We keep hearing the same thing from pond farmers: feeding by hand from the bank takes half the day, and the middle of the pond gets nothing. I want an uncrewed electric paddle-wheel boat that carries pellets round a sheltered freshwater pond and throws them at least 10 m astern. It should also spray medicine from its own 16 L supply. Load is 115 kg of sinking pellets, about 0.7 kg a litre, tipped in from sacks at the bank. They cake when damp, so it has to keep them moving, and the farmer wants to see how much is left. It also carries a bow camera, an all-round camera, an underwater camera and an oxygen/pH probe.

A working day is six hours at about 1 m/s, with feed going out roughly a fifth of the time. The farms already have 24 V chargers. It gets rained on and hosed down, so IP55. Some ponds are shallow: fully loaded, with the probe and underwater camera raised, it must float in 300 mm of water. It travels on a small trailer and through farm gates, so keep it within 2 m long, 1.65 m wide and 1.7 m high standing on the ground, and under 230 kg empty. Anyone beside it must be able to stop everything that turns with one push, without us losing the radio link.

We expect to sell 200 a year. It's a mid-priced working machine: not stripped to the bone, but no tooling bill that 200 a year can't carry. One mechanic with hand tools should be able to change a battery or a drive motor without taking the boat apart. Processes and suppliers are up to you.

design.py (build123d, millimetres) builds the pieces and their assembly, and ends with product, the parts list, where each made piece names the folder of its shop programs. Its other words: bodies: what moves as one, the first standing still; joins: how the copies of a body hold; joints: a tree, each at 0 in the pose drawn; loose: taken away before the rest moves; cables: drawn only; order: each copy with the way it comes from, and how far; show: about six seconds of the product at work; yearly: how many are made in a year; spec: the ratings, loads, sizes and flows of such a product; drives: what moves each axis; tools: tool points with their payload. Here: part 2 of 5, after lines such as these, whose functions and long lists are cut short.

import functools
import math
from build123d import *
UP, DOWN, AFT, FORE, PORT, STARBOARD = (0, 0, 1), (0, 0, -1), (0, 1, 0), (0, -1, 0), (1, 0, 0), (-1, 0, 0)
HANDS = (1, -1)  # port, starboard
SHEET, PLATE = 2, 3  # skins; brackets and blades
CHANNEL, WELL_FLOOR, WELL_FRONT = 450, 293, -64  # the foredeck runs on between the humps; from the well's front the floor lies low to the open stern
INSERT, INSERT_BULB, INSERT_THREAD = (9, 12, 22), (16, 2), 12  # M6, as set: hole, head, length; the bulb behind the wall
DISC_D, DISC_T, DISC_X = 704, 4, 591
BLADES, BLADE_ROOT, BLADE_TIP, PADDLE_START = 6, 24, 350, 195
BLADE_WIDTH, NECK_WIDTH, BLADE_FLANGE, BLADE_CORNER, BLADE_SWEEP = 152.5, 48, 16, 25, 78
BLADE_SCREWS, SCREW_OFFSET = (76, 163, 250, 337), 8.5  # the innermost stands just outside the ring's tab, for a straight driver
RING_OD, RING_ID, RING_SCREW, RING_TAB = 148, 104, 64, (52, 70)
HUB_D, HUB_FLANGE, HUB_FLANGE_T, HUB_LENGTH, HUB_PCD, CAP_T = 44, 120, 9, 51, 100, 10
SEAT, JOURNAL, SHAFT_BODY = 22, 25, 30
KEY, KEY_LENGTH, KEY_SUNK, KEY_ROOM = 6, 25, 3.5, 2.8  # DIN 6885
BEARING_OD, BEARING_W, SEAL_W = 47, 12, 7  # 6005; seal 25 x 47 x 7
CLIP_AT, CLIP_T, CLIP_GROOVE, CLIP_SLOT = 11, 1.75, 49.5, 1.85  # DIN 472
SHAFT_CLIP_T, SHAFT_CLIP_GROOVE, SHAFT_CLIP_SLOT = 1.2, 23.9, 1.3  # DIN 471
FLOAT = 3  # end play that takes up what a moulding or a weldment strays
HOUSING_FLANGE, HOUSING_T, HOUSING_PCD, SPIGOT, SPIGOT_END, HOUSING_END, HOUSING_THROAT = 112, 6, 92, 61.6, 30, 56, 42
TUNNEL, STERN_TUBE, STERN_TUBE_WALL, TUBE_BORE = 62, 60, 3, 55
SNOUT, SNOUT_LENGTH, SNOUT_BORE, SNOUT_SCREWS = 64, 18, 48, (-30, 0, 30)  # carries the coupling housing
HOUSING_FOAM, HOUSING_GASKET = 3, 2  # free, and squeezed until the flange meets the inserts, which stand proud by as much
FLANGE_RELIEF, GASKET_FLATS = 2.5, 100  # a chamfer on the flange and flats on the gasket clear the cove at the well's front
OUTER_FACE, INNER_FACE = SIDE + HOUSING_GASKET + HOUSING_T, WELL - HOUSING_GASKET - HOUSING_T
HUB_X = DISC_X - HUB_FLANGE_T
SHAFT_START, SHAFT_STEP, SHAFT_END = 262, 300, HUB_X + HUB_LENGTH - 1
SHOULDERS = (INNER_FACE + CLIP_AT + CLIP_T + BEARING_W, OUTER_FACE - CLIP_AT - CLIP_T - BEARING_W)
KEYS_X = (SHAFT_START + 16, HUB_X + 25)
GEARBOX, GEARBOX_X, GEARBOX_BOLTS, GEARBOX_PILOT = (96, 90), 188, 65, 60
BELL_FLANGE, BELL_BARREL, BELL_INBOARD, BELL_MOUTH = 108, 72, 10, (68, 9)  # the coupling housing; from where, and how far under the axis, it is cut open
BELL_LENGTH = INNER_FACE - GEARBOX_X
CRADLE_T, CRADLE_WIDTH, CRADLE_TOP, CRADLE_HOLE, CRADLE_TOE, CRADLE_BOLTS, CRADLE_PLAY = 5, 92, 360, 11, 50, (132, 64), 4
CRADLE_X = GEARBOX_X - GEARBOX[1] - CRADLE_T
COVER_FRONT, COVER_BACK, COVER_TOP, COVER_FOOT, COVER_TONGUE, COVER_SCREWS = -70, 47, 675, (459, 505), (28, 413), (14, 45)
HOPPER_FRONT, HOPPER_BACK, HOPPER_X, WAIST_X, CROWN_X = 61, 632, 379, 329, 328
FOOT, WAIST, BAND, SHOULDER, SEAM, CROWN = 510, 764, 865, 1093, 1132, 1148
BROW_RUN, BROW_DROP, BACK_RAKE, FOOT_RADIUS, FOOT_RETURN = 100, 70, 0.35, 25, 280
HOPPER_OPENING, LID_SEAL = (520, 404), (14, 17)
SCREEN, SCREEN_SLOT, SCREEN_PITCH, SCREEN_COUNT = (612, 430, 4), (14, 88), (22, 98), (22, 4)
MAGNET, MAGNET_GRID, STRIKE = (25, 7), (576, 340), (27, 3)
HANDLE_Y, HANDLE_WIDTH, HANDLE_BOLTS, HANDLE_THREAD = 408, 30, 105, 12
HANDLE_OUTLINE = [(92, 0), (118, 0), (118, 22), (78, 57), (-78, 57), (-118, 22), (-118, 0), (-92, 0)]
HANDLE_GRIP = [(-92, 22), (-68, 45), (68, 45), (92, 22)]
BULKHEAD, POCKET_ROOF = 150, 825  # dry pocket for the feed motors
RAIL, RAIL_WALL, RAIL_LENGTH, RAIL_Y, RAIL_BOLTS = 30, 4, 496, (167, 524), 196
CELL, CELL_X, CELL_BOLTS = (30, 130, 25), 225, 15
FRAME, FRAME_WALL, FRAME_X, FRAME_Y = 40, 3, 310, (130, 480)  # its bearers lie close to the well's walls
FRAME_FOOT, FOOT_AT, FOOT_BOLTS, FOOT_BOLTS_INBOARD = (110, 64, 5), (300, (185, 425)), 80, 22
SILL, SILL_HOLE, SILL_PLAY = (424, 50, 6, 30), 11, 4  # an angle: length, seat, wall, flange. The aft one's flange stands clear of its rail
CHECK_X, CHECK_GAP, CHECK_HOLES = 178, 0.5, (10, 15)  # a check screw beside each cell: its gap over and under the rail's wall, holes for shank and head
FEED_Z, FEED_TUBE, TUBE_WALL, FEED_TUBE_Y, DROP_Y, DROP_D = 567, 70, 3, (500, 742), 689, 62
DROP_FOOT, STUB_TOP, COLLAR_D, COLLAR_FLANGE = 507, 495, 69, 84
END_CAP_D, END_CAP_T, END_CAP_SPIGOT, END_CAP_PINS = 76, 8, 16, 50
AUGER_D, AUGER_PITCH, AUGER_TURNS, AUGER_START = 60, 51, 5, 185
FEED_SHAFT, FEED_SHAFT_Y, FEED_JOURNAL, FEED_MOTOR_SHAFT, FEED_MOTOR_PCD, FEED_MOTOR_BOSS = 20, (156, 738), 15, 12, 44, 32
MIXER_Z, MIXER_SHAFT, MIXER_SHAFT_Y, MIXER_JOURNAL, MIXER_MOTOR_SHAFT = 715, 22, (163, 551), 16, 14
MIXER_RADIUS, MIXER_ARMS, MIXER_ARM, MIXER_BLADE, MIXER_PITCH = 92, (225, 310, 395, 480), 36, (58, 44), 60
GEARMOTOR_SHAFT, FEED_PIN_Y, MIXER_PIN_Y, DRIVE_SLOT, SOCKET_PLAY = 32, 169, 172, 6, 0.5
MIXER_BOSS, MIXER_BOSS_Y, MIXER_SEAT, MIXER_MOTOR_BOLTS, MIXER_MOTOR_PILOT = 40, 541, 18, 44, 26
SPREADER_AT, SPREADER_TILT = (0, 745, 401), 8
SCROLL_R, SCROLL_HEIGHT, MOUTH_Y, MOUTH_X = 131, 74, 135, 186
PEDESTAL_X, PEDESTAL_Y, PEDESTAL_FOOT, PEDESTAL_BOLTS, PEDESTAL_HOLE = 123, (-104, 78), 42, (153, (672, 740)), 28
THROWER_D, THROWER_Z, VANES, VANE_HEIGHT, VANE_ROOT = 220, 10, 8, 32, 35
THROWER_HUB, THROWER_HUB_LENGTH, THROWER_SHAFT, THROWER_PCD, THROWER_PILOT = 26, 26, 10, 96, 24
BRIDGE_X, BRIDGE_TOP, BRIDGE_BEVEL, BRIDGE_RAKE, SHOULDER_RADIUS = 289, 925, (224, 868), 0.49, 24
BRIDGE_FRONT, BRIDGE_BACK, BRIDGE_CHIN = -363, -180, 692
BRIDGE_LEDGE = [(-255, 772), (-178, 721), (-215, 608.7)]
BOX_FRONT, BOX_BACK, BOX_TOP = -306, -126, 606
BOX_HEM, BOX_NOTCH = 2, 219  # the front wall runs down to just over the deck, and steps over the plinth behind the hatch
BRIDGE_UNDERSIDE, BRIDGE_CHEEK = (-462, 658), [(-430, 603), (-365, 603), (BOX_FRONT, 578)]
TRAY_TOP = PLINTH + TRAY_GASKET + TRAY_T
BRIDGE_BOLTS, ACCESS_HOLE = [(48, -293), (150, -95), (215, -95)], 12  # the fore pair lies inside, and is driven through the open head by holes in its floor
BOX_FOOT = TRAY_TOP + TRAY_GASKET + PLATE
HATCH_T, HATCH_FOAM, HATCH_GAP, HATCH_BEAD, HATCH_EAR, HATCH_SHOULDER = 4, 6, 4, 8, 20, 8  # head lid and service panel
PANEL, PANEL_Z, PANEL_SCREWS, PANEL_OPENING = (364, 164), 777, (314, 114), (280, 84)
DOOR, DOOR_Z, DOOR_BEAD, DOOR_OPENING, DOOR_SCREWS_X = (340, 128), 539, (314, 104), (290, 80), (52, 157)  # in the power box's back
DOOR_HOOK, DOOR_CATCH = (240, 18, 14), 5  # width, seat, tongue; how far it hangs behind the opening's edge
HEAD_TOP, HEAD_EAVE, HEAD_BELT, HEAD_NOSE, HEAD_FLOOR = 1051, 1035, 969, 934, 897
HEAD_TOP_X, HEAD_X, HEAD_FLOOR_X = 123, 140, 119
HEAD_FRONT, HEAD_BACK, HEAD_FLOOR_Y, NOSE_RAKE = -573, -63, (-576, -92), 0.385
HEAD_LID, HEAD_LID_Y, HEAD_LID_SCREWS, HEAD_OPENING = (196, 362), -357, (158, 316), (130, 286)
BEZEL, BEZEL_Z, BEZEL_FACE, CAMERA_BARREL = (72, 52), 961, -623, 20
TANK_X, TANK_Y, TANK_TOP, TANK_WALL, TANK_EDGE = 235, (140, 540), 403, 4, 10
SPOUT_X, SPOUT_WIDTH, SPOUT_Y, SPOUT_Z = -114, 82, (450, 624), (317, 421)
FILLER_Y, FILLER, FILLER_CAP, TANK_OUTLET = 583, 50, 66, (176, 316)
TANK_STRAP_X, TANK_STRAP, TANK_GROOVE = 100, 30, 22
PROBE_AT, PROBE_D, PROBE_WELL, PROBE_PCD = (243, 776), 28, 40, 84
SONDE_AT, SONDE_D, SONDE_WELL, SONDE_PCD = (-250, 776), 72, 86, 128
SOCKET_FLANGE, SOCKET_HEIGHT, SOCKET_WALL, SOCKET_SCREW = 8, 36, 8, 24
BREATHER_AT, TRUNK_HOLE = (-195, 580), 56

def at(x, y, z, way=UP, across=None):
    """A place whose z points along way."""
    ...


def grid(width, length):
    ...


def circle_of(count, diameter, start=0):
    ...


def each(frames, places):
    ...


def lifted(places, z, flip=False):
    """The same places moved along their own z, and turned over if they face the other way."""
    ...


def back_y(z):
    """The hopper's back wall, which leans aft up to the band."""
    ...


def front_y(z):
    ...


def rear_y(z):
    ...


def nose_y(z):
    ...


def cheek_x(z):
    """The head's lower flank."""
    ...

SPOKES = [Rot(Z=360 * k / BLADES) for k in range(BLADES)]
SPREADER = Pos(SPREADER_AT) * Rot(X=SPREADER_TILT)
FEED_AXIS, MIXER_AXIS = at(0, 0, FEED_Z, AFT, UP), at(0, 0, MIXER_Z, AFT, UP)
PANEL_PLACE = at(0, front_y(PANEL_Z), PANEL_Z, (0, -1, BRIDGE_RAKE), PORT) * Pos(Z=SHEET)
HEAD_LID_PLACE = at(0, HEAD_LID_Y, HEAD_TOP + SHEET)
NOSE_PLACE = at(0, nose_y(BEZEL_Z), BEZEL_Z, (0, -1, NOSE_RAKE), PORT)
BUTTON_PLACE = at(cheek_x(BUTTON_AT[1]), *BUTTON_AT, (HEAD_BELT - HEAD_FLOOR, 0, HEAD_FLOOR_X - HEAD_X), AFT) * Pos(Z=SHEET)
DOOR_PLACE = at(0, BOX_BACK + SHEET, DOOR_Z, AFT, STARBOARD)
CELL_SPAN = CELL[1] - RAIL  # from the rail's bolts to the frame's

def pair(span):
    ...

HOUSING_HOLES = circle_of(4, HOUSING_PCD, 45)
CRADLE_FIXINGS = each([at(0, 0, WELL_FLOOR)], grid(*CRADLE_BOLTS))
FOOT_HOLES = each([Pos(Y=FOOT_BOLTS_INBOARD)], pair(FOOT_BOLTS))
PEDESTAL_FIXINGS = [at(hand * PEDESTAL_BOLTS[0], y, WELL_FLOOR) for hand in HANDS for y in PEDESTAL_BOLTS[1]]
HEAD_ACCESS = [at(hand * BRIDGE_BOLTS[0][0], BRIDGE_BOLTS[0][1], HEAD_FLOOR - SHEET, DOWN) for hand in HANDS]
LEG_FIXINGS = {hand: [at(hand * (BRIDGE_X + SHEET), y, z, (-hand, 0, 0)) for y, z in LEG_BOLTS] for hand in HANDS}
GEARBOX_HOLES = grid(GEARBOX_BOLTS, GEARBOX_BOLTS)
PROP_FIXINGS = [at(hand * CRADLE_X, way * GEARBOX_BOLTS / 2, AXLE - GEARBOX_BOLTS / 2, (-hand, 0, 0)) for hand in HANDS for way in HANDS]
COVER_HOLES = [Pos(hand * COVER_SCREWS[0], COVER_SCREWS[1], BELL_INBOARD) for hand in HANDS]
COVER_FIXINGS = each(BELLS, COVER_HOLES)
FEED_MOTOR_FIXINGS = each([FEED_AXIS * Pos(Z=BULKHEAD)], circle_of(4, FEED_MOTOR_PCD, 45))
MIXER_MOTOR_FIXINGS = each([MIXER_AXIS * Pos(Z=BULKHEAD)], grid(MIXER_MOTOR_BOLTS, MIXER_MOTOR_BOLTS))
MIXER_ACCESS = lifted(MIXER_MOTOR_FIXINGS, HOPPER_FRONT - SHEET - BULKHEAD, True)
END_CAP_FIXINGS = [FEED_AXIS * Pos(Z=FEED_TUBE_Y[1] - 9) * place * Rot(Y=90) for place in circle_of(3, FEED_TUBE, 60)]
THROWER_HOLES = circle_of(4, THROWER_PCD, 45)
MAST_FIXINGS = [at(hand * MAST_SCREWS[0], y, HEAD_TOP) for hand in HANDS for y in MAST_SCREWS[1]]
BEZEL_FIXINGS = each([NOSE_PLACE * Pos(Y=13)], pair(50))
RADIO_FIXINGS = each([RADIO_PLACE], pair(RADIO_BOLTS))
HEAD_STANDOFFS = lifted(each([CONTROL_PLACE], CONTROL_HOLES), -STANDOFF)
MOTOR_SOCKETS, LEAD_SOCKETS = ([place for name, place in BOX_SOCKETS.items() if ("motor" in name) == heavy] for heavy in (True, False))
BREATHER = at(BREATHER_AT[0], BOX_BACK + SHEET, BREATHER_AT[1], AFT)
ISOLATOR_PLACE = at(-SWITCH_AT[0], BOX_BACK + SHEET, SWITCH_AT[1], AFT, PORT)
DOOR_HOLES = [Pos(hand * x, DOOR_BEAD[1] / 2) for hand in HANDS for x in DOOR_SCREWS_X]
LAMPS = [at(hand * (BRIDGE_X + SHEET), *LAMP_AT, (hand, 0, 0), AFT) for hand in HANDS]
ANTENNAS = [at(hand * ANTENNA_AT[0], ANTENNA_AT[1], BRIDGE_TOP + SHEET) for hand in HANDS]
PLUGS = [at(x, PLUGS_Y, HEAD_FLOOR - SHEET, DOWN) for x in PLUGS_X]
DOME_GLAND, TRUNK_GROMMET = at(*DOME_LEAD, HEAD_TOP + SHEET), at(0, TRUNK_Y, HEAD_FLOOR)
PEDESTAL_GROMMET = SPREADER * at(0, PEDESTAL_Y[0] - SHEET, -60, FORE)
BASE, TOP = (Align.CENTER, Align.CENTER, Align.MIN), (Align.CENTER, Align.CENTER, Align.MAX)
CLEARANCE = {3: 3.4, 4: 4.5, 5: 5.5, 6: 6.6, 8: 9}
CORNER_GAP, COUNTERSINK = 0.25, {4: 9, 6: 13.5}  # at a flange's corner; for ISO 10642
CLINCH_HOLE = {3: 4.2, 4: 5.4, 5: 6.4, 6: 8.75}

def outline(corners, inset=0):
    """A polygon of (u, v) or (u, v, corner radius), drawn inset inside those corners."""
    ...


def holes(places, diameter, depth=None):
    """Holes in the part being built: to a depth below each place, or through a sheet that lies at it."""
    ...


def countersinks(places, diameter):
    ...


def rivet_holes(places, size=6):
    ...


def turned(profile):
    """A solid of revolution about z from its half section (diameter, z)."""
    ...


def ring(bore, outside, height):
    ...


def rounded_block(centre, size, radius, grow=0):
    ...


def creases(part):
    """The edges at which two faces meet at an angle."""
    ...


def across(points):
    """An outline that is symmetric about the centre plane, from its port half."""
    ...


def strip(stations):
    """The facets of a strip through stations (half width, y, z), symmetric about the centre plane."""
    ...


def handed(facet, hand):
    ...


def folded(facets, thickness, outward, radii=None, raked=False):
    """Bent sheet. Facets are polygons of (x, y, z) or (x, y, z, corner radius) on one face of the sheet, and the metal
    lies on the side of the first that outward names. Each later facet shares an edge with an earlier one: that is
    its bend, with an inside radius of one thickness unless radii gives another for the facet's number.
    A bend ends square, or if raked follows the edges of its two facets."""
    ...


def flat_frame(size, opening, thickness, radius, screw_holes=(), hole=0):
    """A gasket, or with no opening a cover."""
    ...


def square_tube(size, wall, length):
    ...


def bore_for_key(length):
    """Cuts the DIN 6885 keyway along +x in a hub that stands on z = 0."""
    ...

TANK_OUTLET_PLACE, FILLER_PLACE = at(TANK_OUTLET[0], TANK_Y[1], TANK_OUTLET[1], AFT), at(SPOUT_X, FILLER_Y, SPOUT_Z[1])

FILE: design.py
def tank_form(inset):
    front, back = TANK_Y
    with BuildPart() as tank:
        with BuildSketch(Plane.XY.offset(WELL_FLOOR + inset)):
            add(outline(across([(TANK_X, y, 14) for y in TANK_Y]), inset))
        extrude(amount=TANK_TOP - WELL_FLOOR - 2 * inset)
        with BuildSketch(Plane.XZ):  # the strap's groove
            with Locations((TANK_STRAP_X, TANK_TOP)):
                RectangleRounded(TANK_STRAP + 2 * (6 + inset), 2 * (TANK_GROOVE + inset), 6 + inset)
        extrude(amount=back + 10, both=True, mode=Mode.SUBTRACT)
        fillet(tank.edges().filter_by(Axis.Y).group_by(Axis.Z)[-1].filter_by_position(Axis.X, 0, TANK_X - inset - 1), TANK_EDGE + 2 - inset)
        fillet(creases(tank.part), TANK_EDGE - inset)
        add(rounded_block((SPOUT_X, sum(SPOUT_Y) / 2, sum(SPOUT_Z) / 2), (SPOUT_WIDTH, SPOUT_Y[1] - SPOUT_Y[0], SPOUT_Z[1] - SPOUT_Z[0]), 8, -inset))
        fillet(tank.edges(Select.NEW), 3 + inset)
    return tank.part


def make_dosing_tank():
    """16 L, filled from the stern."""
    with BuildPart() as tank:
        add(tank_form(0))
        add(tank_form(TANK_WALL), mode=Mode.SUBTRACT)
        holes([FILLER_PLACE], FILLER)
        holes([TANK_OUTLET_PLACE], 16)
    return tank.part


def socket_profile(bore, pcd):
    barrel, flange = bore + 2 * SOCKET_WALL, pcd + 20
    return ([(flange, 0), (flange, SOCKET_FLANGE), (barrel, SOCKET_FLANGE), (barrel, SOCKET_HEIGHT - 1), (barrel - 2, SOCKET_HEIGHT)],
            [(bore + 1.2, SOCKET_HEIGHT), (bore + 0.2, SOCKET_HEIGHT - 0.5), (bore + 0.2, 0.5), (bore + 1.2, 0)])


def socket_screw(bore):
    return at(0, bore / 2 + SOCKET_WALL, SOCKET_SCREW, AFT)


def probe_socket(bore, pcd):
    """Holds a probe at its depth by a pinch screw."""
    outside, inside = socket_profile(bore, pcd)
    with BuildPart() as socket:
        add(turned([*outside, *inside]))
        holes(lifted(pair(pcd), SOCKET_FLANGE), CLEARANCE[6], SOCKET_FLANGE)
        holes([socket_screw(bore)], 6, SOCKET_WALL + 3)
    return socket.part


def make_probe_socket():
    return probe_socket(PROBE_D, PROBE_PCD)


def make_sonde_socket():
    return probe_socket(SONDE_D, SONDE_PCD)


# ---------------------------------------------------------------- paddle drives

BEARING_FLOOR = CLIP_AT + CLIP_T + BEARING_W + 0.05
HOUSING_OUTSIDE = [(HOUSING_FLANGE, FLANGE_RELIEF - HOUSING_T), (HOUSING_FLANGE - 2 * FLANGE_RELIEF, -HOUSING_T), (SPIGOT, -HOUSING_T), (SPIGOT, 1 - SPIGOT_END), (SPIGOT - 2, -SPIGOT_END),
                   (TUBE_BORE - 0.08, -SPIGOT_END), (TUBE_BORE - 0.08, 1 - HOUSING_END), (TUBE_BORE - 2, -HOUSING_END)]
HOUSING_BORE = [(BEARING_OD + 1.4, 0), (BEARING_OD, -1.2), (BEARING_OD, -BEARING_FLOOR - FLOAT), (HOUSING_THROAT, -BEARING_FLOOR - FLOAT), (HOUSING_THROAT, -HOUSING_END)]
SNOUT_OUTSIDE = [(SNOUT - 2, SNOUT_LENGTH), (SNOUT - 0.06, SNOUT_LENGTH - 1), (SNOUT - 0.06, 0), (HOUSING_FLANGE - 1, 0), (HOUSING_FLANGE, -0.5)]
INNER_BORE = [(SNOUT_BORE + 1, SNOUT_LENGTH), (SNOUT_BORE, SNOUT_LENGTH - 0.5), (SNOUT_BORE, 0), (BEARING_OD, -1.2), (BEARING_OD, -BEARING_FLOOR),
              (HOUSING_THROAT, -BEARING_FLOOR), (HOUSING_THROAT, -HOUSING_END)]


def radial_screws(diameter, z):
    """The screws that join the coupling housing to the inner bearing housing, about the y axis."""
    return [Rot(Z=angle) * at(0, diameter / 2, z, AFT) for angle in SNOUT_SCREWS]


def make_bearing_housing():
    """The outer one. Seat 47 H7 for a lip seal and a 6005 bearing, which slides 3 either way as the sponson's width strays and creeps."""
    with BuildPart() as housing:
        add(turned([(HOUSING_FLANGE - 1, 0), (HOUSING_FLANGE, -0.5), *HOUSING_OUTSIDE, *HOUSING_BORE[::-1]]))
        holes(HOUSING_HOLES, CLEARANCE[6])
        countersinks(HOUSING_HOLES, COUNTERSINK[6])
    return housing.part


def make_inner_bearing_housing():
    """Locates the shaft, so that only turned parts set the coupling's gap. Seat 47 H7 for a 6005 bearing and a lip seal, with a DIN 472 groove between them."""
    with BuildPart() as housing:
        add(turned([*SNOUT_OUTSIDE, *HOUSING_OUTSIDE, *INNER_BORE[::-1]]))
        holes([Pos(Z=CLIP_SLOT - CLIP_AT - CLIP_T)], CLIP_GROOVE, CLIP_SLOT)
        holes(HOUSING_HOLES, CLEARANCE[6])
        countersinks(HOUSING_HOLES, COUNTERSINK[6])
        holes(radial_screws(SNOUT, SNOUT_LENGTH / 2), 6, SNOUT / 4)
    return housing.part


def make_housing_gasket():
    with BuildPart() as gasket:
        with BuildSketch():
            Circle(HOUSING_FLANGE / 2)
            Rectangle(GASKET_FLATS, 2 * HOUSING_FLANGE, mode=Mode.INTERSECT)
            Circle(TUNNEL / 2, mode=Mode.SUBTRACT)
        extrude(amount=HOUSING_FOAM)
        holes(HOUSING_HOLES, INSERT[1])
    return gasket.part


SHAFT_TUBE_LENGTH, TUBE_SEAT = OUTER_FACE - INNER_FACE - 2 * SPIGOT_END - FLOAT, HOUSING_END - SPIGOT_END + FLOAT
TUBE_MOUTH = [(TUBE_BORE + 1, 0), (TUBE_BORE, 0.5), (TUBE_BORE, TUBE_SEAT), (STERN_TUBE - 2 * STERN_TUBE_WALL, TUBE_SEAT + 0.5)]


def make_shaft_tube():
    """Bored 55 H8 at each end. It is bonded to the outer housing on the bench, slides on the inner, and keeps both in line whatever the hull's walls do."""
    with BuildPart() as tube:
        add(turned([(STERN_TUBE, SHAFT_TUBE_LENGTH), (STERN_TUBE, 0), *TUBE_MOUTH, *[(d, SHAFT_TUBE_LENGTH - z) for d, z in TUBE_MOUTH[::-1]]]))
    return tube.part


def shaft_end(tip, step, shoulder, way):
    """One end of the wheel shaft from its tip: hub seat, seal lead-in, journal 25 k6, shoulder."""
    seat, journal = SEAT - 0.03, JOURNAL + 0.01
    return [(d, x - SHAFT_START) for d, x in [(seat - 2, tip), (seat, tip + way), (seat, step), (JOURNAL - 1, step), (journal, step + 1.5 * way),
                                              (journal, shoulder), (SHAFT_BODY - 1, shoulder), (SHAFT_BODY, shoulder + way / 2)]]


SHAFT_INNER, SHAFT_OUTER = shaft_end(SHAFT_START, SHAFT_STEP, SHOULDERS[0], 1), shaft_end(SHAFT_END, HUB_X, SHOULDERS[1], -1)
SHAFT_TAP, CENTRE_HOLE, SHAFT_CLIP_Z = 20, 4, SHOULDERS[0] - BEARING_W - SHAFT_START


def make_wheel_shaft():
    length = SHAFT_END - SHAFT_START
    with BuildPart() as shaft:
        add(turned([(0, CENTRE_HOLE), (2 * CENTRE_HOLE * math.tan(math.pi / 6), 0), *SHAFT_INNER, *SHAFT_OUTER[::-1], (0, length)]))
        with BuildSketch(Plane.YZ.offset(SEAT / 2 - KEY_SUNK)):
            with Locations(*[(0, x - SHAFT_START) for x in KEYS_X]):
                SlotOverall(KEY_LENGTH, KEY, rotation=90)
        extrude(amount=KEY, mode=Mode.SUBTRACT)
        add(Pos(Z=SHAFT_CLIP_Z - SHAFT_CLIP_SLOT) * ring(SHAFT_CLIP_GROOVE, SHAFT_BODY, SHAFT_CLIP_SLOT), mode=Mode.SUBTRACT)
        holes([Pos(Z=length)], 8, SHAFT_TAP)
        holes([Pos(Z=length)], 6.8, SHAFT_TAP + 4)
    return shaft.part


BELL_OUTSIDE = [(BELL_BARREL - 1, BELL_LENGTH), (BELL_BARREL, BELL_LENGTH - 0.5), (BELL_BARREL, BELL_INBOARD), (BELL_FLANGE, BELL_INBOARD), (BELL_FLANGE, 0)]
BELL_INSIDE = [(SNOUT + 1, BELL_LENGTH), (SNOUT, BELL_LENGTH - 0.5), (SNOUT, BELL_LENGTH - SNOUT_LENGTH - 1), (GEARBOX_PILOT, BELL_LENGTH - SNOUT_LENGTH - 1), (GEARBOX_PILOT, 0)]
BELL_SCREWS = radial_screws(BELL_BARREL, BELL_LENGTH - SNOUT_LENGTH / 2)


def make_coupling_housing():
    """Holds the gearbox in line with the inner bearing, takes its torque to the sponson and guards the coupling.
    It is bolted to the gearbox on the bench, slid onto the inner bearing housing and screwed from above.
    Its underside is open: drawn 20 inboard, it lifts off the shaft's half of the coupling, and out between bridge and hopper."""
    with BuildPart() as bell:
        add(turned([*BELL_OUTSIDE, *BELL_INSIDE[::-1]]))
        holes(lifted(GEARBOX_HOLES, BELL_INBOARD), CLEARANCE[8], BELL_INBOARD)
        holes(BELL_SCREWS, CLEARANCE[6], BELL_BARREL / 4)
        holes(COVER_HOLES, 5, BELL_INBOARD)
        with Locations((0, -BELL_MOUTH[1], BELL_MOUTH[0])):
            Box(BELL_FLANGE, BELL_BARREL, BELL_LENGTH, align=(Align.CENTER, Align.MAX, Align.MIN), mode=Mode.SUBTRACT)
    return bell.part


def make_motor_cradle():
    """Props the weight of one gearbox. Slots across the well and wide holes in its cheek take up what the hull strays."""
    floor, y = WELL_FLOOR + CRADLE_T, CRADLE_WIDTH / 2
    cheek = [(CRADLE_X, -y, floor), (CRADLE_X, y, floor), (CRADLE_X, y, CRADLE_TOP, 8), (CRADLE_X, -y, CRADLE_TOP, 8)]
    with BuildPart() as cradle:
        add(folded([[*cheek[:2], (CRADLE_TOE, y, floor, 8), (CRADLE_TOE, -y, floor, 8)], cheek], CRADLE_T, DOWN, {1: 8}))
        with BuildSketch(*CRADLE_FIXINGS[:2]):
            SlotCenterToCenter(2 * CRADLE_PLAY, CLEARANCE[6])
        extrude(amount=CRADLE_T, mode=Mode.SUBTRACT)
        holes(PROP_FIXINGS[:2], CRADLE_HOLE)
    return cradle.part


def make_drive_cover():
    """Over both wheel motors, which stand upright in it."""
    x, (y, z) = GEARBOX_X + BELL_INBOARD, COVER_TONGUE
    top = across([(x, COVER_FRONT, COVER_TOP), (x, COVER_BACK, COVER_TOP)])
    side = [*top[:2], (x, COVER_BACK, COVER_FOOT[1]), (x, y, z, 6), (x, -y, z, 6), (x, COVER_FRONT, COVER_FOOT[0])]
    with BuildPart() as cover:
        add(folded([top, side, handed(side, -1), across([top[0], side[-1]])], SHEET, UP))
        holes(COVER_FIXINGS, CLEARANCE[5])
    return cover.part


# ---------------------------------------------------------------- paddle wheels

HUB_OUTSIDE = [(HUB_FLANGE, HUB_FLANGE_T), (HUB_D, HUB_FLANGE_T), (HUB_D, HUB_LENGTH - 1), (HUB_D - 2, HUB_LENGTH)]
HUB_BORE = [(SEAT + 1, HUB_LENGTH), (SEAT, HUB_LENGTH - 0.5), (SEAT, 0.3), (SEAT + 0.6, 0)]
HUB_HOLES = circle_of(BLADES, HUB_PCD, 180 / BLADES)


def make_wheel_hub():
    with BuildPart() as hub:
        add(turned([(HUB_FLANGE - 1, 0), (HUB_FLANGE, 0.5), *HUB_OUTSIDE, *HUB_BORE]))
        bore_for_key(HUB_LENGTH)
        holes(lifted(HUB_HOLES, HUB_FLANGE_T), 8, HUB_FLANGE_T)
    return hub.part


CAP_RECESS = (16, 5)


def make_hub_cap():
    with BuildPart() as cap:
        Cylinder(HUB_D / 2, CAP_T, align=BASE)
        chamfer(cap.edges().group_by(Axis.Z)[-1], 1)
        with Locations((0, 0, CAP_T)):
            CounterBoreHole(CLEARANCE[8] / 2, CAP_RECESS[0] / 2, CAP_RECESS[1])
    return cap.part


def blade_holes(hand):
    return [Pos(radius, -hand * SCREW_OFFSET) for radius in BLADE_SCREWS]


def ring_holes(hand):
    return each(SPOKES, [Pos(RING_SCREW, -hand * SCREW_OFFSET)])


def make_wheel_disc():
    """Turned over for the starboard wheel."""
    with BuildPart() as disc:
        with BuildSketch():
            Circle(DISC_D / 2)
            Circle(HUB_D / 2 + 0.15, mode=Mode.SUBTRACT)
        extrude(amount=DISC_T / 2, both=True)
        holes(HUB_HOLES, CLEARANCE[8])
        holes(each(SPOKES, blade_holes(1)), CLEARANCE[5])
    return disc.part


RING_SEAT = NECK_WIDTH + 2 * PLATE


def blade(hand):
    """Radial along x, with z = 0 on the disc. Flange and ring tab are bent to the same side."""
    tab, y = RING_SEAT - PLATE, -hand * BLADE_FLANGE
    near, far = RING_TAB
    web = [(BLADE_ROOT, 0, PLATE), (BLADE_TIP, 0, PLATE), (BLADE_TIP, 0, BLADE_WIDTH, BLADE_CORNER), (PADDLE_START, 0, BLADE_WIDTH, BLADE_CORNER),
           (PADDLE_START, 0, NECK_WIDTH - 1, BLADE_SWEEP), (far, 0, NECK_WIDTH - 1), (far, 0, tab), (near, 0, tab), (near, 0, NECK_WIDTH - 1), (BLADE_ROOT, 0, NECK_WIDTH - 1)]
    flange = [*web[:2], (BLADE_TIP, y, PLATE, 3), (BLADE_ROOT, y, PLATE, 3)]
    lug = [*web[6:8], (near, y, tab, 3), (far, y, tab, 3)]
    with BuildPart() as part:
        add(folded([web, flange, lug], PLATE, (0, hand, 0)))
        holes(blade_holes(hand), CLEARANCE[5])
        holes(lifted(ring_holes(hand)[:1], RING_SEAT), CLINCH_HOLE[4])
    return part.part


def make_port_blade():
    return blade(1)


def make_starboard_blade():
    return blade(-1)


def make_centre_ring():
    with BuildPart() as ring:
        with BuildSketch():
            Circle(RING_OD / 2)
            Circle(RING_ID / 2, mode=Mode.SUBTRACT)
        extrude(amount=PLATE / 2, both=True)
        holes(ring_holes(1), CLEARANCE[4])
    return ring.part


# ---------------------------------------------------------------- hopper stand

def make_frame_foot():
    return flat_frame(FRAME_FOOT[:2], None, FRAME_FOOT[2], 6, FOOT_HOLES, CLEARANCE[6])


BEARER_LENGTH, TIE_LENGTH = FRAME_Y[1] - FRAME_Y[0], 2 * FRAME_X - FRAME
CELL_SCREWS_X = [hand * CELL_X + way * CELL_BOLTS / 2 for hand in HANDS for way in HANDS]
TIE_HOLES = [at(0, FRAME / 2, TIE_LENGTH / 2 + x, AFT) for x in CELL_SCREWS_X]
RAIL_HOLES = [at(0, RAIL / 2, RAIL_LENGTH / 2 + x, AFT) for x in CELL_SCREWS_X]
RAIL_NUTS = [at(RAIL / 2, 0, RAIL_LENGTH / 2 + hand * RAIL_BOLTS, PORT) for hand in HANDS]
RAIL_CHECKS = [at(0, RAIL / 2, RAIL_LENGTH / 2 + hand * CHECK_X, AFT) for hand in HANDS]
ARM_LENGTH, ARM_NUT = CELL_SPAN, at(0, FRAME / 2, CELL_SPAN - FRAME / 2, AFT)
HEAD_ROOM = 11  # each screw's head passes the tube's near wall and bears on the far one


def make_frame_tie():
    """Carries two load cells across the well."""
    with BuildPart() as tie:
        add(square_tube(FRAME, FRAME_WALL, TIE_LENGTH))
        holes(TIE_HOLES, CLEARANCE[6], FRAME)
        holes(lifted(TIE_HOLES, -FRAME, True), HEAD_ROOM, FRAME / 2)
    return tie.part


def make_frame_arm():
    """Reaches from a tie to under a rail, beside each cell, and carries the check screw."""
    with BuildPart() as arm:
        add(square_tube(FRAME, FRAME_WALL, ARM_LENGTH))
        rivet_holes([ARM_NUT], 8)
    return arm.part


def make_frame_bearer():
    with BuildPart() as bearer:
        add(square_tube(FRAME, FRAME_WALL, BEARER_LENGTH))
    return bearer.part


def make_hopper_rail():
    """Its lower wall floats between the head and the nut of each check screw. The nut takes over at 120 kg on a cell (0.5 of deflection),
    the head holds the rail down in a jolt, and the shank keeps it aboard if a cell cracks."""
    with BuildPart() as rail:
        add(square_tube(RAIL, RAIL_WALL, RAIL_LENGTH))
        holes(RAIL_HOLES, CLEARANCE[6], RAIL)
        holes(RAIL_HOLES, HEAD_ROOM, RAIL / 2)
        holes(RAIL_CHECKS, CHECK_HOLES[0], RAIL)
        holes(RAIL_CHECKS, CHECK_HOLES[1], RAIL / 2)
        rivet_holes(RAIL_NUTS)
    return rail.part


# ---------------------------------------------------------------- hopper: open corner joints, TIG welded

BROW = HOPPER_FRONT + BROW_RUN
SEAM_X = CROWN_X + (HOPPER_X - CROWN_X) * (CROWN - SEAM) / (CROWN - SHOULDER)
SEAM_Y = BROW - BROW_RUN * (CROWN - SEAM) / BROW_DROP
FORE_CROWN, FORE_SHOULDER = (CROWN_X, HOPPER_FRONT, CROWN - BROW_DROP), (HOPPER_X, HOPPER_FRONT, SHOULDER - BROW_DROP)
SCREEN_PLACE = Pos(0, (BROW + HOPPER_BACK) / 2, SEAM + SHEET)
MAGNETS = each([SCREEN_PLACE], grid(*MAGNET_GRID))
HOPPER_SECTION = [(HOPPER_X, BAND), (WAIST_X, WAIST), (WAIST_X, FOOT), (FOOT_RETURN, FOOT)]


def hopper_side(hand):
    fore = [(x, HOPPER_FRONT, z) for x, z in HOPPER_SECTION]
    aft = [(x, back_y(z), z) for x, z in HOPPER_SECTION]
    eave = [(HOPPER_X, BROW, SHOULDER), (HOPPER_X, HOPPER_BACK, SHOULDER)]
    facets = [[fore[0], FORE_SHOULDER, *eave, aft[0]],
              [*eave, (SEAM_X, HOPPER_BACK, SEAM), (SEAM_X, BROW, SEAM)],
              [FORE_SHOULDER, eave[0], (SEAM_X, BROW, SEAM), (CROWN_X, SEAM_Y, SEAM), FORE_CROWN],
              *[[fore[k], aft[k], aft[k + 1], fore[k + 1]] for k in range(3)]]
    with BuildPart() as side:
        add(folded([handed(facet, hand) for facet in facets], SHEET, (hand, 0, 0), {5: FOOT_RADIUS}))
    return side.part


def make_hopper_port_side():
    return hopper_side(1)


def make_hopper_starboard_side():
    return hopper_side(-1)

def make_hopper_front():
    edge = [FORE_CROWN, FORE_SHOULDER, *[(x, HOPPER_FRONT, z) for x, z in HOPPER_SECTION[:2]], (WAIST_X, HOPPER_FRONT, FOOT, FOOT_RADIUS)]
    with BuildPart() as front:
        add(folded([across(edge)], SHEET, FORE))
        holes([at(0, HOPPER_FRONT, FEED_Z, AFT)], 66)  # the feed motor passes
        holes(MIXER_ACCESS, ACCESS_HOLE)  # for a driver to the mixer motor's screws
    return front.part


def make_hopper_back():
    band = (HOPPER_X, HOPPER_BACK, BAND)
    heel = FOOT + 0.8
    slope = across([band, (WAIST_X, back_y(WAIST), WAIST), (WAIST_X, back_y(heel), heel, FOOT_RADIUS)])
    upper = across([band, (HOPPER_X, HOPPER_BACK, SHOULDER), (SEAM_X, HOPPER_BACK, SEAM)])
    lean = math.atan(BACK_RAKE)
    with BuildPart() as back:
        add(folded([slope, upper], SHEET, AFT))
        with BuildSketch(Plane((0, back_y(FEED_Z), FEED_Z), PORT, (0, 1, -BACK_RAKE))):
            with Locations((0, -SHEET * BACK_RAKE / 2)):
                Ellipse(FEED_TUBE / 2 + 0.2, FEED_TUBE / 2 / math.cos(lean) + 0.45)
        extrude(amount=2 * SHEET, both=True, mode=Mode.SUBTRACT)
    return back.part


def make_hopper_rim():
    """The seat of the lid, with the sloping brow bent down from it."""
    z, x = SEAM, SEAM_X - 0.1
    ledge = across([(CROWN_X - 0.1, SEAM_Y, z), (x, BROW, z), (x, HOPPER_BACK, z)])
    brow = across([ledge[0], (CROWN_X - 0.1, *FORE_CROWN[1:])])
    with BuildPart() as rim:
        add(folded([ledge, brow], SHEET, UP))
        with BuildSketch(SCREEN_PLACE):
            RectangleRounded(*HOPPER_OPENING, 20)
        extrude(amount=-SHEET, mode=Mode.SUBTRACT)
        holes(MAGNETS, CLINCH_HOLE[5])
    return rim.part


def make_hopper_screen():
    """Passes pellets, but nothing that could wedge in the feed screw's channel of 22, and keeps hands out while the lid is off."""
    with BuildPart() as screen:
        add(flat_frame(SCREEN[:2], None, SCREEN[2], 10, grid(*MAGNET_GRID), CLEARANCE[5]))
        with BuildSketch():
            with GridLocations(*SCREEN_PITCH, *SCREEN_COUNT):
                SlotOverall(*SCREEN_SLOT[::-1], rotation=90)
        extrude(amount=SCREEN[2], mode=Mode.SUBTRACT)
    return screen.part


def make_hopper_bulkhead():
    """Carries both feed motors and roofs their pocket. The roof is welded tight to the front plate, and stays it against the feed."""
    x = WAIST_X - 0.2
    knee = (x - 1.2, BULKHEAD, WAIST)
    roof = across([knee, (x - 1.2 + (HOPPER_X - WAIST_X) * (POCKET_ROOF - WAIST) / (BAND - WAIST), HOPPER_FRONT + 1.8, POCKET_ROOF)])
    wall = across([knee, (x, BULKHEAD, WAIST - 10), (x, BULKHEAD, FOOT + FOOT_RADIUS), (x - FOOT_RADIUS, BULKHEAD, FOOT)])
    with BuildPart() as bulkhead:
        add(folded([wall, roof], PLATE, FORE))
        holes([FEED_AXIS * Pos(Z=BULKHEAD)], FEED_MOTOR_BOSS + 0.3)
        holes([MIXER_AXIS * Pos(Z=BULKHEAD)], MIXER_MOTOR_PILOT + 0.3)
        holes(FEED_MOTOR_FIXINGS, CLEARANCE[5])
        holes(MIXER_MOTOR_FIXINGS, CLINCH_HOLE[5])
    return bulkhead.part


def make_hopper_liner():
    """The V floor, rolled to a trough round the feed screw."""
    trough, lean = FEED_TUBE / 2 + 0.2, math.radians(35)
    keel, x = FEED_Z - trough / math.cos(lean), WAIST_X - 1.3
    top = keel + x * math.tan(lean)
    slope = [(0, BULKHEAD, keel), (x, BULKHEAD, top), (x, back_y(top) - 0.7, top), (0, back_y(keel) - 3.5, keel)]
    with BuildPart() as liner:
        add(folded([slope, handed(slope, -1)], SHEET, DOWN, {1: trough}))
    return liner.part


SILL_HOLES = [at(0, SILL[2] + RAIL / 2, hand * RAIL_BOLTS, STARBOARD) for hand in HANDS]


def make_hopper_sill():
    """Lies on a rail, under the bulkhead or the back wall. The fore one is bolted tight to its rail's outer side. The aft one stands clear of
    its rail and slides on two sleeves, so that what the weldments stray puts no load on the cells."""
    length, seat, wall, flange = SILL
    with BuildPart() as sill:
        with BuildSketch():
            add(outline([(0, 0), (seat, 0), (seat, wall), (wall, wall), (wall, flange), (0, flange)]))
        extrude(amount=length / 2, both=True)
        holes(SILL_HOLES, SILL_HOLE)
    return sill.part


def make_mixer_boss():
    """Seat 18 H7 for the mixer's bush. Its end is mitred to the back wall, and it is welded there on a mandrel through the motor's pilot hole."""
    with BuildPart() as boss:
        Cylinder(MIXER_BOSS / 2, 60, align=BASE)
        split(bisect_by=Plane((0, 0, back_y(MIXER_Z) - MIXER_BOSS_Y), z_dir=(-BACK_RAKE, 0, 1)), keep=Keep.BOTTOM)
        holes([Rot(X=180)], MIXER_JOURNAL + 2, MIXER_SEAT)
    return boss.part


LID_EDGE = SEAM + SHEET + 1.5
HANDLE_TAPS = lifted(pair(2 * HANDLE_BOLTS), 0, True)


def make_hopper_lid():
    share = (CROWN - LID_EDGE) / (CROWN - SEAM)
    x, y = CROWN_X + (SEAM_X - CROWN_X) * share, BROW - (BROW - SEAM_Y) * share
    top = across([(CROWN_X, BROW, CROWN), (CROWN_X, HOPPER_BACK, CROWN)])
    skirt = [*top[:2], (x, HOPPER_BACK, LID_EDGE), (x, y, LID_EDGE)]
    with BuildPart() as lid:
        add(folded([top, skirt, handed(skirt, -1), across([top[0], skirt[3]]), across([top[1], skirt[2]])], SHEET, UP))
        holes(each([Pos(0, HANDLE_Y, CROWN)], pair(2 * HANDLE_BOLTS)), CLEARANCE[6])
    return lid.part


def make_lid_handle():
    """A catalogue bridge handle, screwed on from below."""
    with BuildPart() as handle:
        with BuildSketch(Plane.XZ):
            add(outline([*HANDLE_OUTLINE, *[(*corner, 6) for corner in HANDLE_GRIP]]))
        extrude(amount=HANDLE_WIDTH / 2, both=True)
        holes(HANDLE_TAPS, 6, HANDLE_THREAD)
    return handle.part


# ---------------------------------------------------------------- feed screw and mixer

def round_tube(diameter, length):
    with BuildPart(mode=Mode.PRIVATE) as tube:
        with BuildSketch():
            Circle(diameter / 2)
            Circle(diameter / 2 - TUBE_WALL, mode=Mode.SUBTRACT)
        extrude(amount=length)
    return tube.part


FEED_TUBE_PLACE, END_CAP_PLACE = FEED_AXIS * Pos(Z=FEED_TUBE_Y[0]), FEED_AXIS * Pos(Z=FEED_TUBE_Y[1])
OUTLET, DROP_LENGTH = DROP_D - 2 * TUBE_WALL - 6, FEED_Z - DROP_FOOT - 12


def make_feed_tube():
    with BuildPart() as tube:
        add(round_tube(FEED_TUBE, FEED_TUBE_Y[1] - FEED_TUBE_Y[0]))
        holes([at(-FEED_TUBE / 2, 0, DROP_Y - FEED_TUBE_Y[0], STARBOARD)], OUTLET, FEED_TUBE / 2)
        holes([FEED_TUBE_PLACE.inverse() * place for place in END_CAP_FIXINGS], CLEARANCE[4])
    return tube.part


def make_drop_tube():
    """Coped to the feed tube."""
    with BuildPart() as tube:
        add(round_tube(DROP_D, DROP_LENGTH))
        with Locations(at(0, 0, FEED_Z - DROP_FOOT, AFT)):
            Cylinder(FEED_TUBE / 2 + 0.1, FEED_TUBE, mode=Mode.SUBTRACT)
    return tube.part


FEED_BEARING, BEARING_STOP = (FEED_JOURNAL, 35, 14), 2  # 2202, self-aligning
CAP_SPIGOT = FEED_TUBE - 2 * TUBE_WALL - 0.4
FEED_SEAT = FEED_BEARING[1] - 0.02
END_CAP_OUTSIDE = [(END_CAP_D, 0), (CAP_SPIGOT, 0), (CAP_SPIGOT, 1 - END_CAP_SPIGOT), (CAP_SPIGOT - 2, -END_CAP_SPIGOT)]
END_CAP_SEAT = [(FEED_BEARING[1] + 1, -END_CAP_SPIGOT), (FEED_SEAT, 0.5 - END_CAP_SPIGOT), (FEED_SEAT, -BEARING_STOP), (FEED_BEARING[1] - 5, -BEARING_STOP), (FEED_BEARING[1] - 5, 0)]
END_CAP_EYE, END_CAP_HOLES = 14, circle_of(4, END_CAP_PINS, 45)


def make_end_cap():
    """Seat 35 N7 for a 2202 bearing."""
    with BuildPart() as cap:
        add(turned([(END_CAP_EYE, END_CAP_T), (END_CAP_D - 2, END_CAP_T), (END_CAP_D, END_CAP_T - 1), *END_CAP_OUTSIDE, *END_CAP_SEAT, (END_CAP_EYE, 0)]))
        holes(lifted(END_CAP_HOLES, END_CAP_T), 5, 4)
        holes([END_CAP_PLACE.inverse() * place for place in END_CAP_FIXINGS], 4, 11)
        holes([END_CAP_PLACE.inverse() * place for place in END_CAP_FIXINGS], 3.3, 13)
    return cap.part


def driven_shaft(diameter, span, journal, journal_length, motor):
    """A loose socket at z = 0, whose floor bears on the tip of the motor's shaft, and a journal at the far end, with end play."""
    length, socket, depth = span[1] - span[0], motor + SOCKET_PLAY, BULKHEAD - PLATE + GEARMOTOR_SHAFT - span[0]
    return [(0, depth), (socket, depth), (socket, 0.5), (socket + 1, 0), (diameter - 1, 0), (diameter, 0.5), (diameter, length - journal_length),
            (journal, length - journal_length), (journal, length - 0.8), (journal - 1.6, length), (0, length)]


def drive_slot(depth):
    """Cuts the slot across a socket. It slides over the motor's cross pin, which turns the shaft and leaves it free to line up."""
    with BuildPart(mode=Mode.PRIVATE) as slot:
        with BuildSketch(Plane.YZ):
            SlotCenterToCenter(2 * depth, DRIVE_SLOT, rotation=90)
        extrude(amount=MIXER_SHAFT, both=True)
    add(slot.part, mode=Mode.SUBTRACT)


FEED_SHAFT_PROFILE = driven_shaft(FEED_SHAFT, FEED_SHAFT_Y, FEED_JOURNAL - 0.03, 12 + FLOAT, FEED_MOTOR_SHAFT)
MIXER_SHAFT_PROFILE = driven_shaft(MIXER_SHAFT, MIXER_SHAFT_Y, MIXER_JOURNAL - 0.2, 11 + FLOAT, MIXER_MOTOR_SHAFT)
FEED_SLOT, MIXER_SLOT = FEED_PIN_Y - FEED_SHAFT_Y[0], MIXER_PIN_Y - MIXER_SHAFT_Y[0]


def make_feed_shaft():
    """With the end cap off, it pulls out astern."""
    with BuildPart() as shaft:
        add(turned(FEED_SHAFT_PROFILE))
        drive_slot(FEED_SLOT)
    return shaft.part


FLIGHT_WIDTH = (AUGER_D - FEED_SHAFT) / 2
FLIGHT_RADIUS = (FEED_SHAFT + FLIGHT_WIDTH) / 2 + 0.1  # it slides onto the shaft


def make_screw_section():
    """Five right-hand turns of flat bar, wound on edge; two sections are welded on the shaft."""
    with BuildPart() as section:
        with BuildSketch(Plane.XZ, mode=Mode.PRIVATE) as bar:
            with Locations((FLIGHT_RADIUS, 0)):
                Rectangle(FLIGHT_WIDTH, PLATE)
        turn = Solid.sweep(bar.sketch.face(), Edge.make_helix(AUGER_PITCH, AUGER_PITCH, FLIGHT_RADIUS), is_frenet=True)
        with Locations(*[(0, 0, k * AUGER_PITCH) for k in range(AUGER_TURNS)]):
            add(turn)
    return section.part


def make_mixer_shaft():
    with BuildPart() as shaft:
        add(turned(MIXER_SHAFT_PROFILE))
        drive_slot(MIXER_SLOT)
    return shaft.part


def make_mixer_paddle():
    """An arm across the shaft with two pitched blades: one sweeps the feed forward, the other aft."""
    (length, width), pitch, y = MIXER_BLADE, math.radians(MIXER_PITCH), MIXER_ARM / 2
    root, tip = MIXER_RADIUS - length, (y + width * math.cos(pitch), width * math.sin(pitch))
    edge = [(MIXER_RADIUS, y, 0), (root, y, 0), (root - 8, y - 4, 0), (-MIXER_RADIUS, y - 4, 0, 6)]
    vane = [*edge[:2], (root, *tip, 6), (MIXER_RADIUS, *tip, 6)]

    def opposite(facet):
        return [(-u, -v, -w, *radius) for u, v, w, *radius in facet]

    with BuildPart() as paddle:
        add(folded([[*edge, *opposite(edge)], vane, opposite(vane)], PLATE, DOWN))
        holes([Pos()], MIXER_SHAFT + 0.3)
    return paddle.part


# ---------------------------------------------------------------- spreader

def scroll(grow=0):
    """The housing's plan: round at the front, flaring to the mouth. The first corner is the point of that round."""
    flare = math.acos(SCROLL_R / math.hypot(MOUTH_X, MOUTH_Y)) - math.atan2(MOUTH_Y, MOUTH_X)
    x = MOUTH_X + grow / math.cos(flare)
    return [(0, -(SCROLL_R + grow) / math.sin(flare), SCROLL_R + grow), (x, MOUTH_Y), (-x, MOUTH_Y)]


SCROLL_TOP = SCROLL_HEIGHT + 2 * SHEET
STUB_FOOT = SPREADER_AT[2] + SCROLL_TOP / math.cos(math.radians(SPREADER_TILT)) + (DROP_Y - SPREADER_AT[1]) * math.tan(math.radians(SPREADER_TILT))


def make_spreader_wall():
    tip, mouth, _ = scroll()
    side = [(*tip[:2], 0), (*mouth, 0), (*mouth, SCROLL_HEIGHT), (*tip[:2], SCROLL_HEIGHT)]
    with BuildPart() as wall:
        add(folded([side, handed(side, -1)], SHEET, PORT, {1: SCROLL_R}))
    return wall.part


def make_spreader_floor():
    with BuildPart() as floor:
        with BuildSketch():
            add(outline(scroll(SHEET)))
        extrude(amount=SHEET)
        with BuildSketch():  # drains the low end
            with Locations((0, 6 - SCROLL_R)):
                SlotOverall(30, 5)
        extrude(amount=SHEET, mode=Mode.SUBTRACT)
        holes([Pos()], THROWER_PILOT + 0.3)
        holes(THROWER_HOLES, CLINCH_HOLE[5])
    return floor.part


def make_spreader_top():
    inlet = (SPREADER.inverse() * Pos(0, DROP_Y, STUB_FOOT)).position
    with BuildPart() as top:
        with BuildSketch():
            add(outline(scroll(SHEET)))
        extrude(amount=SHEET)
        holes([Pos(0, inlet.Y)], DROP_D - 2 * TUBE_WALL)
    return top.part


def make_inlet_stub():
    with BuildPart() as stub:
        add(round_tube(DROP_D, 40).moved(Pos(Z=-40)))
        split(bisect_by=Plane((0, 0, STUB_FOOT - STUB_TOP), z_dir=Plane(SPREADER).z_dir))
    return stub.part


COLLAR_OUTSIDE = [(COLLAR_D, -6), (COLLAR_D, 7), (COLLAR_FLANGE, 7), (COLLAR_FLANGE, 14), (COLLAR_D + 8, 14), (COLLAR_D + 8, 22)]
COLLAR_SOCKET = [(DROP_D - 2 * TUBE_WALL, 0), (DROP_D + 0.3, 0), (DROP_D + 0.3, -5.5), (DROP_D + 1.3, -6)]
COLLAR_FUNNEL = [(DROP_D + 11, 22), (DROP_D + 10, 21.5), (DROP_D + 10, 11), (DROP_D - 2 * TUBE_WALL, 3)]


def make_inlet_collar():
    """Welded on the stub. The drop tube hangs in it with 5 of room all round, so that the load cells weigh true."""
    with BuildPart() as collar:
        add(turned([*COLLAR_OUTSIDE, *COLLAR_FUNNEL, *COLLAR_SOCKET]))
    return collar.part


def make_spreader_pedestal():
    top = [tuple((SPREADER * Pos(PEDESTAL_X, y, -SHEET)).position) for y in PEDESTAL_Y]

    def down_to(level):
        return [(x, y + (z - level) * math.tan(math.radians(SPREADER_TILT)), level) for x, y, z in top]

    low, hem = down_to(WELL_FLOOR), down_to(WELL_FLOOR + 6)
    side = [*top, hem[1], *low[::-1], hem[0]]
    foot = [*low, *[(x + PEDESTAL_FOOT, y, z, 8) for x, y, z in low[::-1]]]
    with BuildPart() as pedestal:
        add(folded([across(top), *[handed(facet, hand) for hand in HANDS for facet in (side, foot)], *[across(end) for end in zip(top, hem)]], SHEET, UP))
        holes([SPREADER], THROWER_PILOT + 0.3)
        holes(each([SPREADER], THROWER_HOLES), CLEARANCE[5])
        holes(PEDESTAL_FIXINGS, CLEARANCE[6])
        holes([PEDESTAL_GROMMET], PEDESTAL_HOLE)  # passes the motor's plug
    return pedestal.part


def make_thrower_disc():
    with BuildPart() as disc:
        with BuildSketch():
            Circle(THROWER_D / 2)
            Circle(THROWER_HUB / 2 - 1.85, mode=Mode.SUBTRACT)
        extrude(amount=SHEET)
    return disc.part


def make_thrower_vane():
    with BuildPart() as vane:
        with BuildSketch(Plane.XZ):
            add(outline([(VANE_ROOT, 0), (THROWER_D / 2 - 1, 0), (THROWER_D / 2 - 1, VANE_HEIGHT, 4), (VANE_ROOT + 25, VANE_HEIGHT, 10), (VANE_ROOT, 8, 4)]))
        extrude(amount=SHEET / 2, both=True)
    return vane.part


THROWER_HUB_OUTSIDE = [(THROWER_HUB - 5, -4), (THROWER_HUB - 4, -3.5), (THROWER_HUB - 4, SHEET), (THROWER_HUB, SHEET), (THROWER_HUB, THROWER_HUB_LENGTH - 2), (THROWER_HUB - 4, THROWER_HUB_LENGTH)]
THROWER_SET_SCREW = at(THROWER_HUB / 2, 0, 15, PORT)


def make_thrower_hub():
    with BuildPart() as hub:
        add(turned([(THROWER_SHAFT + 1, -4), *THROWER_HUB_OUTSIDE, (THROWER_SHAFT, THROWER_HUB_LENGTH), (THROWER_SHAFT, -3.5)]))
        holes([THROWER_SET_SCREW], 5, THROWER_HUB / 2)
    return hub.part


# ---------------------------------------------------------------- bridge and head: one weldment

def saddle(y_at, drop):
    """The port half of a cross plate's upper edge, from the notch that the head sits in to the shoulder."""
    floor, clear = HEAD_FLOOR - SHEET - drop, SHEET + 0.5
    return [(x, y_at(z), z, radius) for x, z, radius in ((cheek_x(floor) + clear, floor, 0), (cheek_x(BRIDGE_TOP) + clear, BRIDGE_TOP, 0),
                                                         (BRIDGE_BEVEL[0], BRIDGE_TOP, SHOULDER_RADIUS), (BRIDGE_X, BRIDGE_BEVEL[1], SHOULDER_RADIUS + 3))]


def make_bridge_front():
    stations = [(BRIDGE_X, y, z) for y, z in [(front_y(BRIDGE_CHIN), BRIDGE_CHIN), BRIDGE_UNDERSIDE, (BOX_FRONT, BRIDGE_UNDERSIDE[1])]]
    with BuildPart() as front:
        add(folded([across([*saddle(front_y, 1), stations[0]]), *strip(stations)], SHEET, FORE))
        with BuildSketch(PANEL_PLACE):
            RectangleRounded(*PANEL_OPENING, 10)
        extrude(amount=-SHEET, mode=Mode.SUBTRACT)
        holes(each([PANEL_PLACE], grid(*PANEL_SCREWS)), CLINCH_HOLE[5])
    return front.part


LEDGE = [(rear_y(BRIDGE_LEDGE[0][1]), BRIDGE_LEDGE[0][1]), *BRIDGE_LEDGE[1:]]


def make_bridge_back():
    stations = [(BRIDGE_X, y, z) for y, z in LEDGE]
    with BuildPart() as back:
        add(folded([across([*saddle(rear_y, 0.1), stations[0]]), *strip(stations)], SHEET, AFT))
        holes(RADIO_FIXINGS, 4)
    return back.part


def bridge_end(hand):
    x, z = BRIDGE_BEVEL
    knee = [(BRIDGE_X, front_y(z), z), (BRIDGE_X, rear_y(z), z)]
    edge = [(x, front_y(BRIDGE_TOP), BRIDGE_TOP), (x, rear_y(BRIDGE_TOP), BRIDGE_TOP)]
    inner = cheek_x(BRIDGE_TOP + SHEET) + SHEET + 0.2
    profile = [*LEDGE[:2], (LEDGE[2][0], BOX_TOP), (BOX_BACK, BOX_TOP), (BOX_BACK, BOX_FOOT), (BOX_FRONT, BOX_FOOT),
               *BRIDGE_CHEEK[::-1], BRIDGE_UNDERSIDE, (front_y(BRIDGE_CHIN), BRIDGE_CHIN)]
    facets = [[*knee, *[(BRIDGE_X, y, z) for y, z in profile]], [*knee, *edge[::-1]], [*edge, *[(inner, y, z) for _, y, z in edge[::-1]]]]
    side = HANDS.index(hand)
    with BuildPart() as end:
        add(folded([handed(facet, hand) for facet in facets], SHEET, (hand, 0, 0), {1: SHOULDER_RADIUS, 2: SHOULDER_RADIUS}, raked=True))
        holes(LEG_FIXINGS[hand], CLEARANCE[6])
        holes([LAMPS[side], ANTENNAS[side]], 16.3)
    return end.part


def make_bridge_port_end():
    return bridge_end(1)


def make_bridge_starboard_end():
    return bridge_end(-1)


def make_box_front():
    """A plain wall from the bridge's chin down to the deck."""
    hem, step = CHANNEL + BOX_HEM, TRAY_TOP + BOX_HEM
    corners = [(BRIDGE_X, BRIDGE_UNDERSIDE[1] + 4), (BRIDGE_X, hem), (BOX_NOTCH, hem, 2), (BOX_NOTCH, step, 2)]
    with BuildPart() as front:
        with BuildSketch(Plane.XZ.offset(-BOX_FRONT)):
            add(outline(across(corners)))
        extrude(amount=SHEET, dir=AFT)
    return front.part


def make_box_back():
    stations = [(LEDGE[2][0] - 10, BOX_TOP), (BOX_BACK, BOX_TOP), (BOX_BACK, BOX_FOOT)]
    with BuildPart() as back:
        add(folded(strip([(BRIDGE_X, y, z) for y, z in stations]), SHEET, UP))
        with BuildSketch(DOOR_PLACE):
            RectangleRounded(*DOOR_OPENING, 10)
        extrude(amount=-SHEET, mode=Mode.SUBTRACT)
        holes(each([DOOR_PLACE], DOOR_HOLES), CLINCH_HOLE[5])
        holes([*LEAD_SOCKETS, BREATHER], 16.3)
        holes(MOTOR_SOCKETS, 20.3)
        holes([ISOLATOR_PLACE], 22.3)
    return back.part


HEAD_NOSE_CORNER = (cheek_x(HEAD_NOSE), nose_y(HEAD_NOSE), HEAD_NOSE)
HEAD_BELT_LINE = [(HEAD_X, nose_y(HEAD_BELT), HEAD_BELT), (HEAD_X, HEAD_BACK, HEAD_BELT)]
HEAD_EAVE_LINE = [(HEAD_X, nose_y(HEAD_EAVE), HEAD_EAVE), (HEAD_X, HEAD_BACK, HEAD_EAVE)]
HEAD_TOP_LINE = [(HEAD_TOP_X, HEAD_FRONT, HEAD_TOP), (HEAD_TOP_X, HEAD_BACK, HEAD_TOP)]
HEAD_FLOOR_LINE = [(HEAD_FLOOR_X, y, HEAD_FLOOR) for y in HEAD_FLOOR_Y]


def make_head_tray():
    cheek = [*HEAD_FLOOR_LINE, *HEAD_BELT_LINE[::-1], HEAD_NOSE_CORNER]
    flank = [*HEAD_BELT_LINE, *HEAD_EAVE_LINE[::-1]]
    chin = across([HEAD_FLOOR_LINE[0], HEAD_NOSE_CORNER])
    with BuildPart() as tray:
        add(folded([across(HEAD_FLOOR_LINE), *[handed(facet, hand) for hand in HANDS for facet in (cheek, flank)], chin], SHEET, DOWN))
        holes([BUTTON_PLACE, *PLUGS], 16.3)
        holes(HEAD_STANDOFFS, CLINCH_HOLE[3])
        holes(HEAD_ACCESS, ACCESS_HOLE)
        holes([TRUNK_GROMMET], TRUNK_HOLE)  # for the harness
    return tray.part


def make_head_back():
    with BuildPart() as back:
        add(folded([across([HEAD_BELT_LINE[1], HEAD_EAVE_LINE[1], HEAD_TOP_LINE[1]]), across([HEAD_BELT_LINE[1], HEAD_FLOOR_LINE[1]])], SHEET, AFT))
    return back.part


def make_head_roof():
    eave = [*HEAD_TOP_LINE, *HEAD_EAVE_LINE[::-1]]
    nose = across([HEAD_TOP_LINE[0], HEAD_EAVE_LINE[0], HEAD_BELT_LINE[0], HEAD_NOSE_CORNER])
    with BuildPart() as roof:
        add(folded([across(HEAD_TOP_LINE), eave, handed(eave, -1), nose], SHEET, UP))
        with BuildSketch(HEAD_LID_PLACE):
            RectangleRounded(*HEAD_OPENING, 10)
        extrude(amount=-SHEET, mode=Mode.SUBTRACT)
        holes(each([HEAD_LID_PLACE], grid(*HEAD_LID_SCREWS)), CLINCH_HOLE[5])
        holes(MAST_FIXINGS, CLINCH_HOLE[4])
        holes([DOME_GLAND], 16.3)
        holes([NOSE_PLACE], CAMERA_BARREL + 6)
        holes(BEZEL_FIXINGS, CLEARANCE[3])
    return roof.part


def hatch(size, screws):
    return flat_frame(size, None, HATCH_T, 12, grid(*screws), HATCH_SHOULDER + 0.5)


def hatch_gasket(bead, screws):
    """A narrow bead of soft foam. The wing screws' shoulders stop it at a third of squeeze."""
    with BuildPart() as gasket:
        with BuildSketch():
            Rectangle(*(side + HATCH_BEAD for side in bead))
            Rectangle(*(side - HATCH_BEAD for side in bead), mode=Mode.SUBTRACT)
            with Locations(*screws):
                Circle(HATCH_EAR / 2)
                Circle(HATCH_SHOULDER / 2, mode=Mode.SUBTRACT)
        extrude(amount=HATCH_FOAM)
    return gasket.part


def make_head_lid():
    return hatch(HEAD_LID, HEAD_LID_SCREWS)


def make_head_gasket():
    return hatch_gasket(HEAD_LID_SCREWS, grid(*HEAD_LID_SCREWS))


def make_service_panel():
    return hatch(PANEL, PANEL_SCREWS)


def make_panel_gasket():
    return hatch_gasket(PANEL_SCREWS, grid(*PANEL_SCREWS))


def make_box_door():
    """Right behind the fuses and the switchgear, and reached with the drive cover off. It is hooked at its foot and screwed along its top."""
    return flat_frame(DOOR, None, HATCH_T, 6, DOOR_HOLES, HATCH_SHOULDER + 0.5)


def make_door_gasket():
    return hatch_gasket(DOOR_BEAD, DOOR_HOLES)


def make_door_hook():
    """Welded inside the door; y = 0 is the tip of its tongue."""
    (width, seat, tongue), step = DOOR_HOOK, HATCH_GAP + SHEET
    stations = [(tongue + 2 * step + seat, 0), (tongue + 2 * step, 0), (tongue, -step), (0, -step)]
    with BuildPart() as hook:
        add(folded(strip([(width / 2, y, z) for y, z in stations]), SHEET, DOWN))
    return hook.part
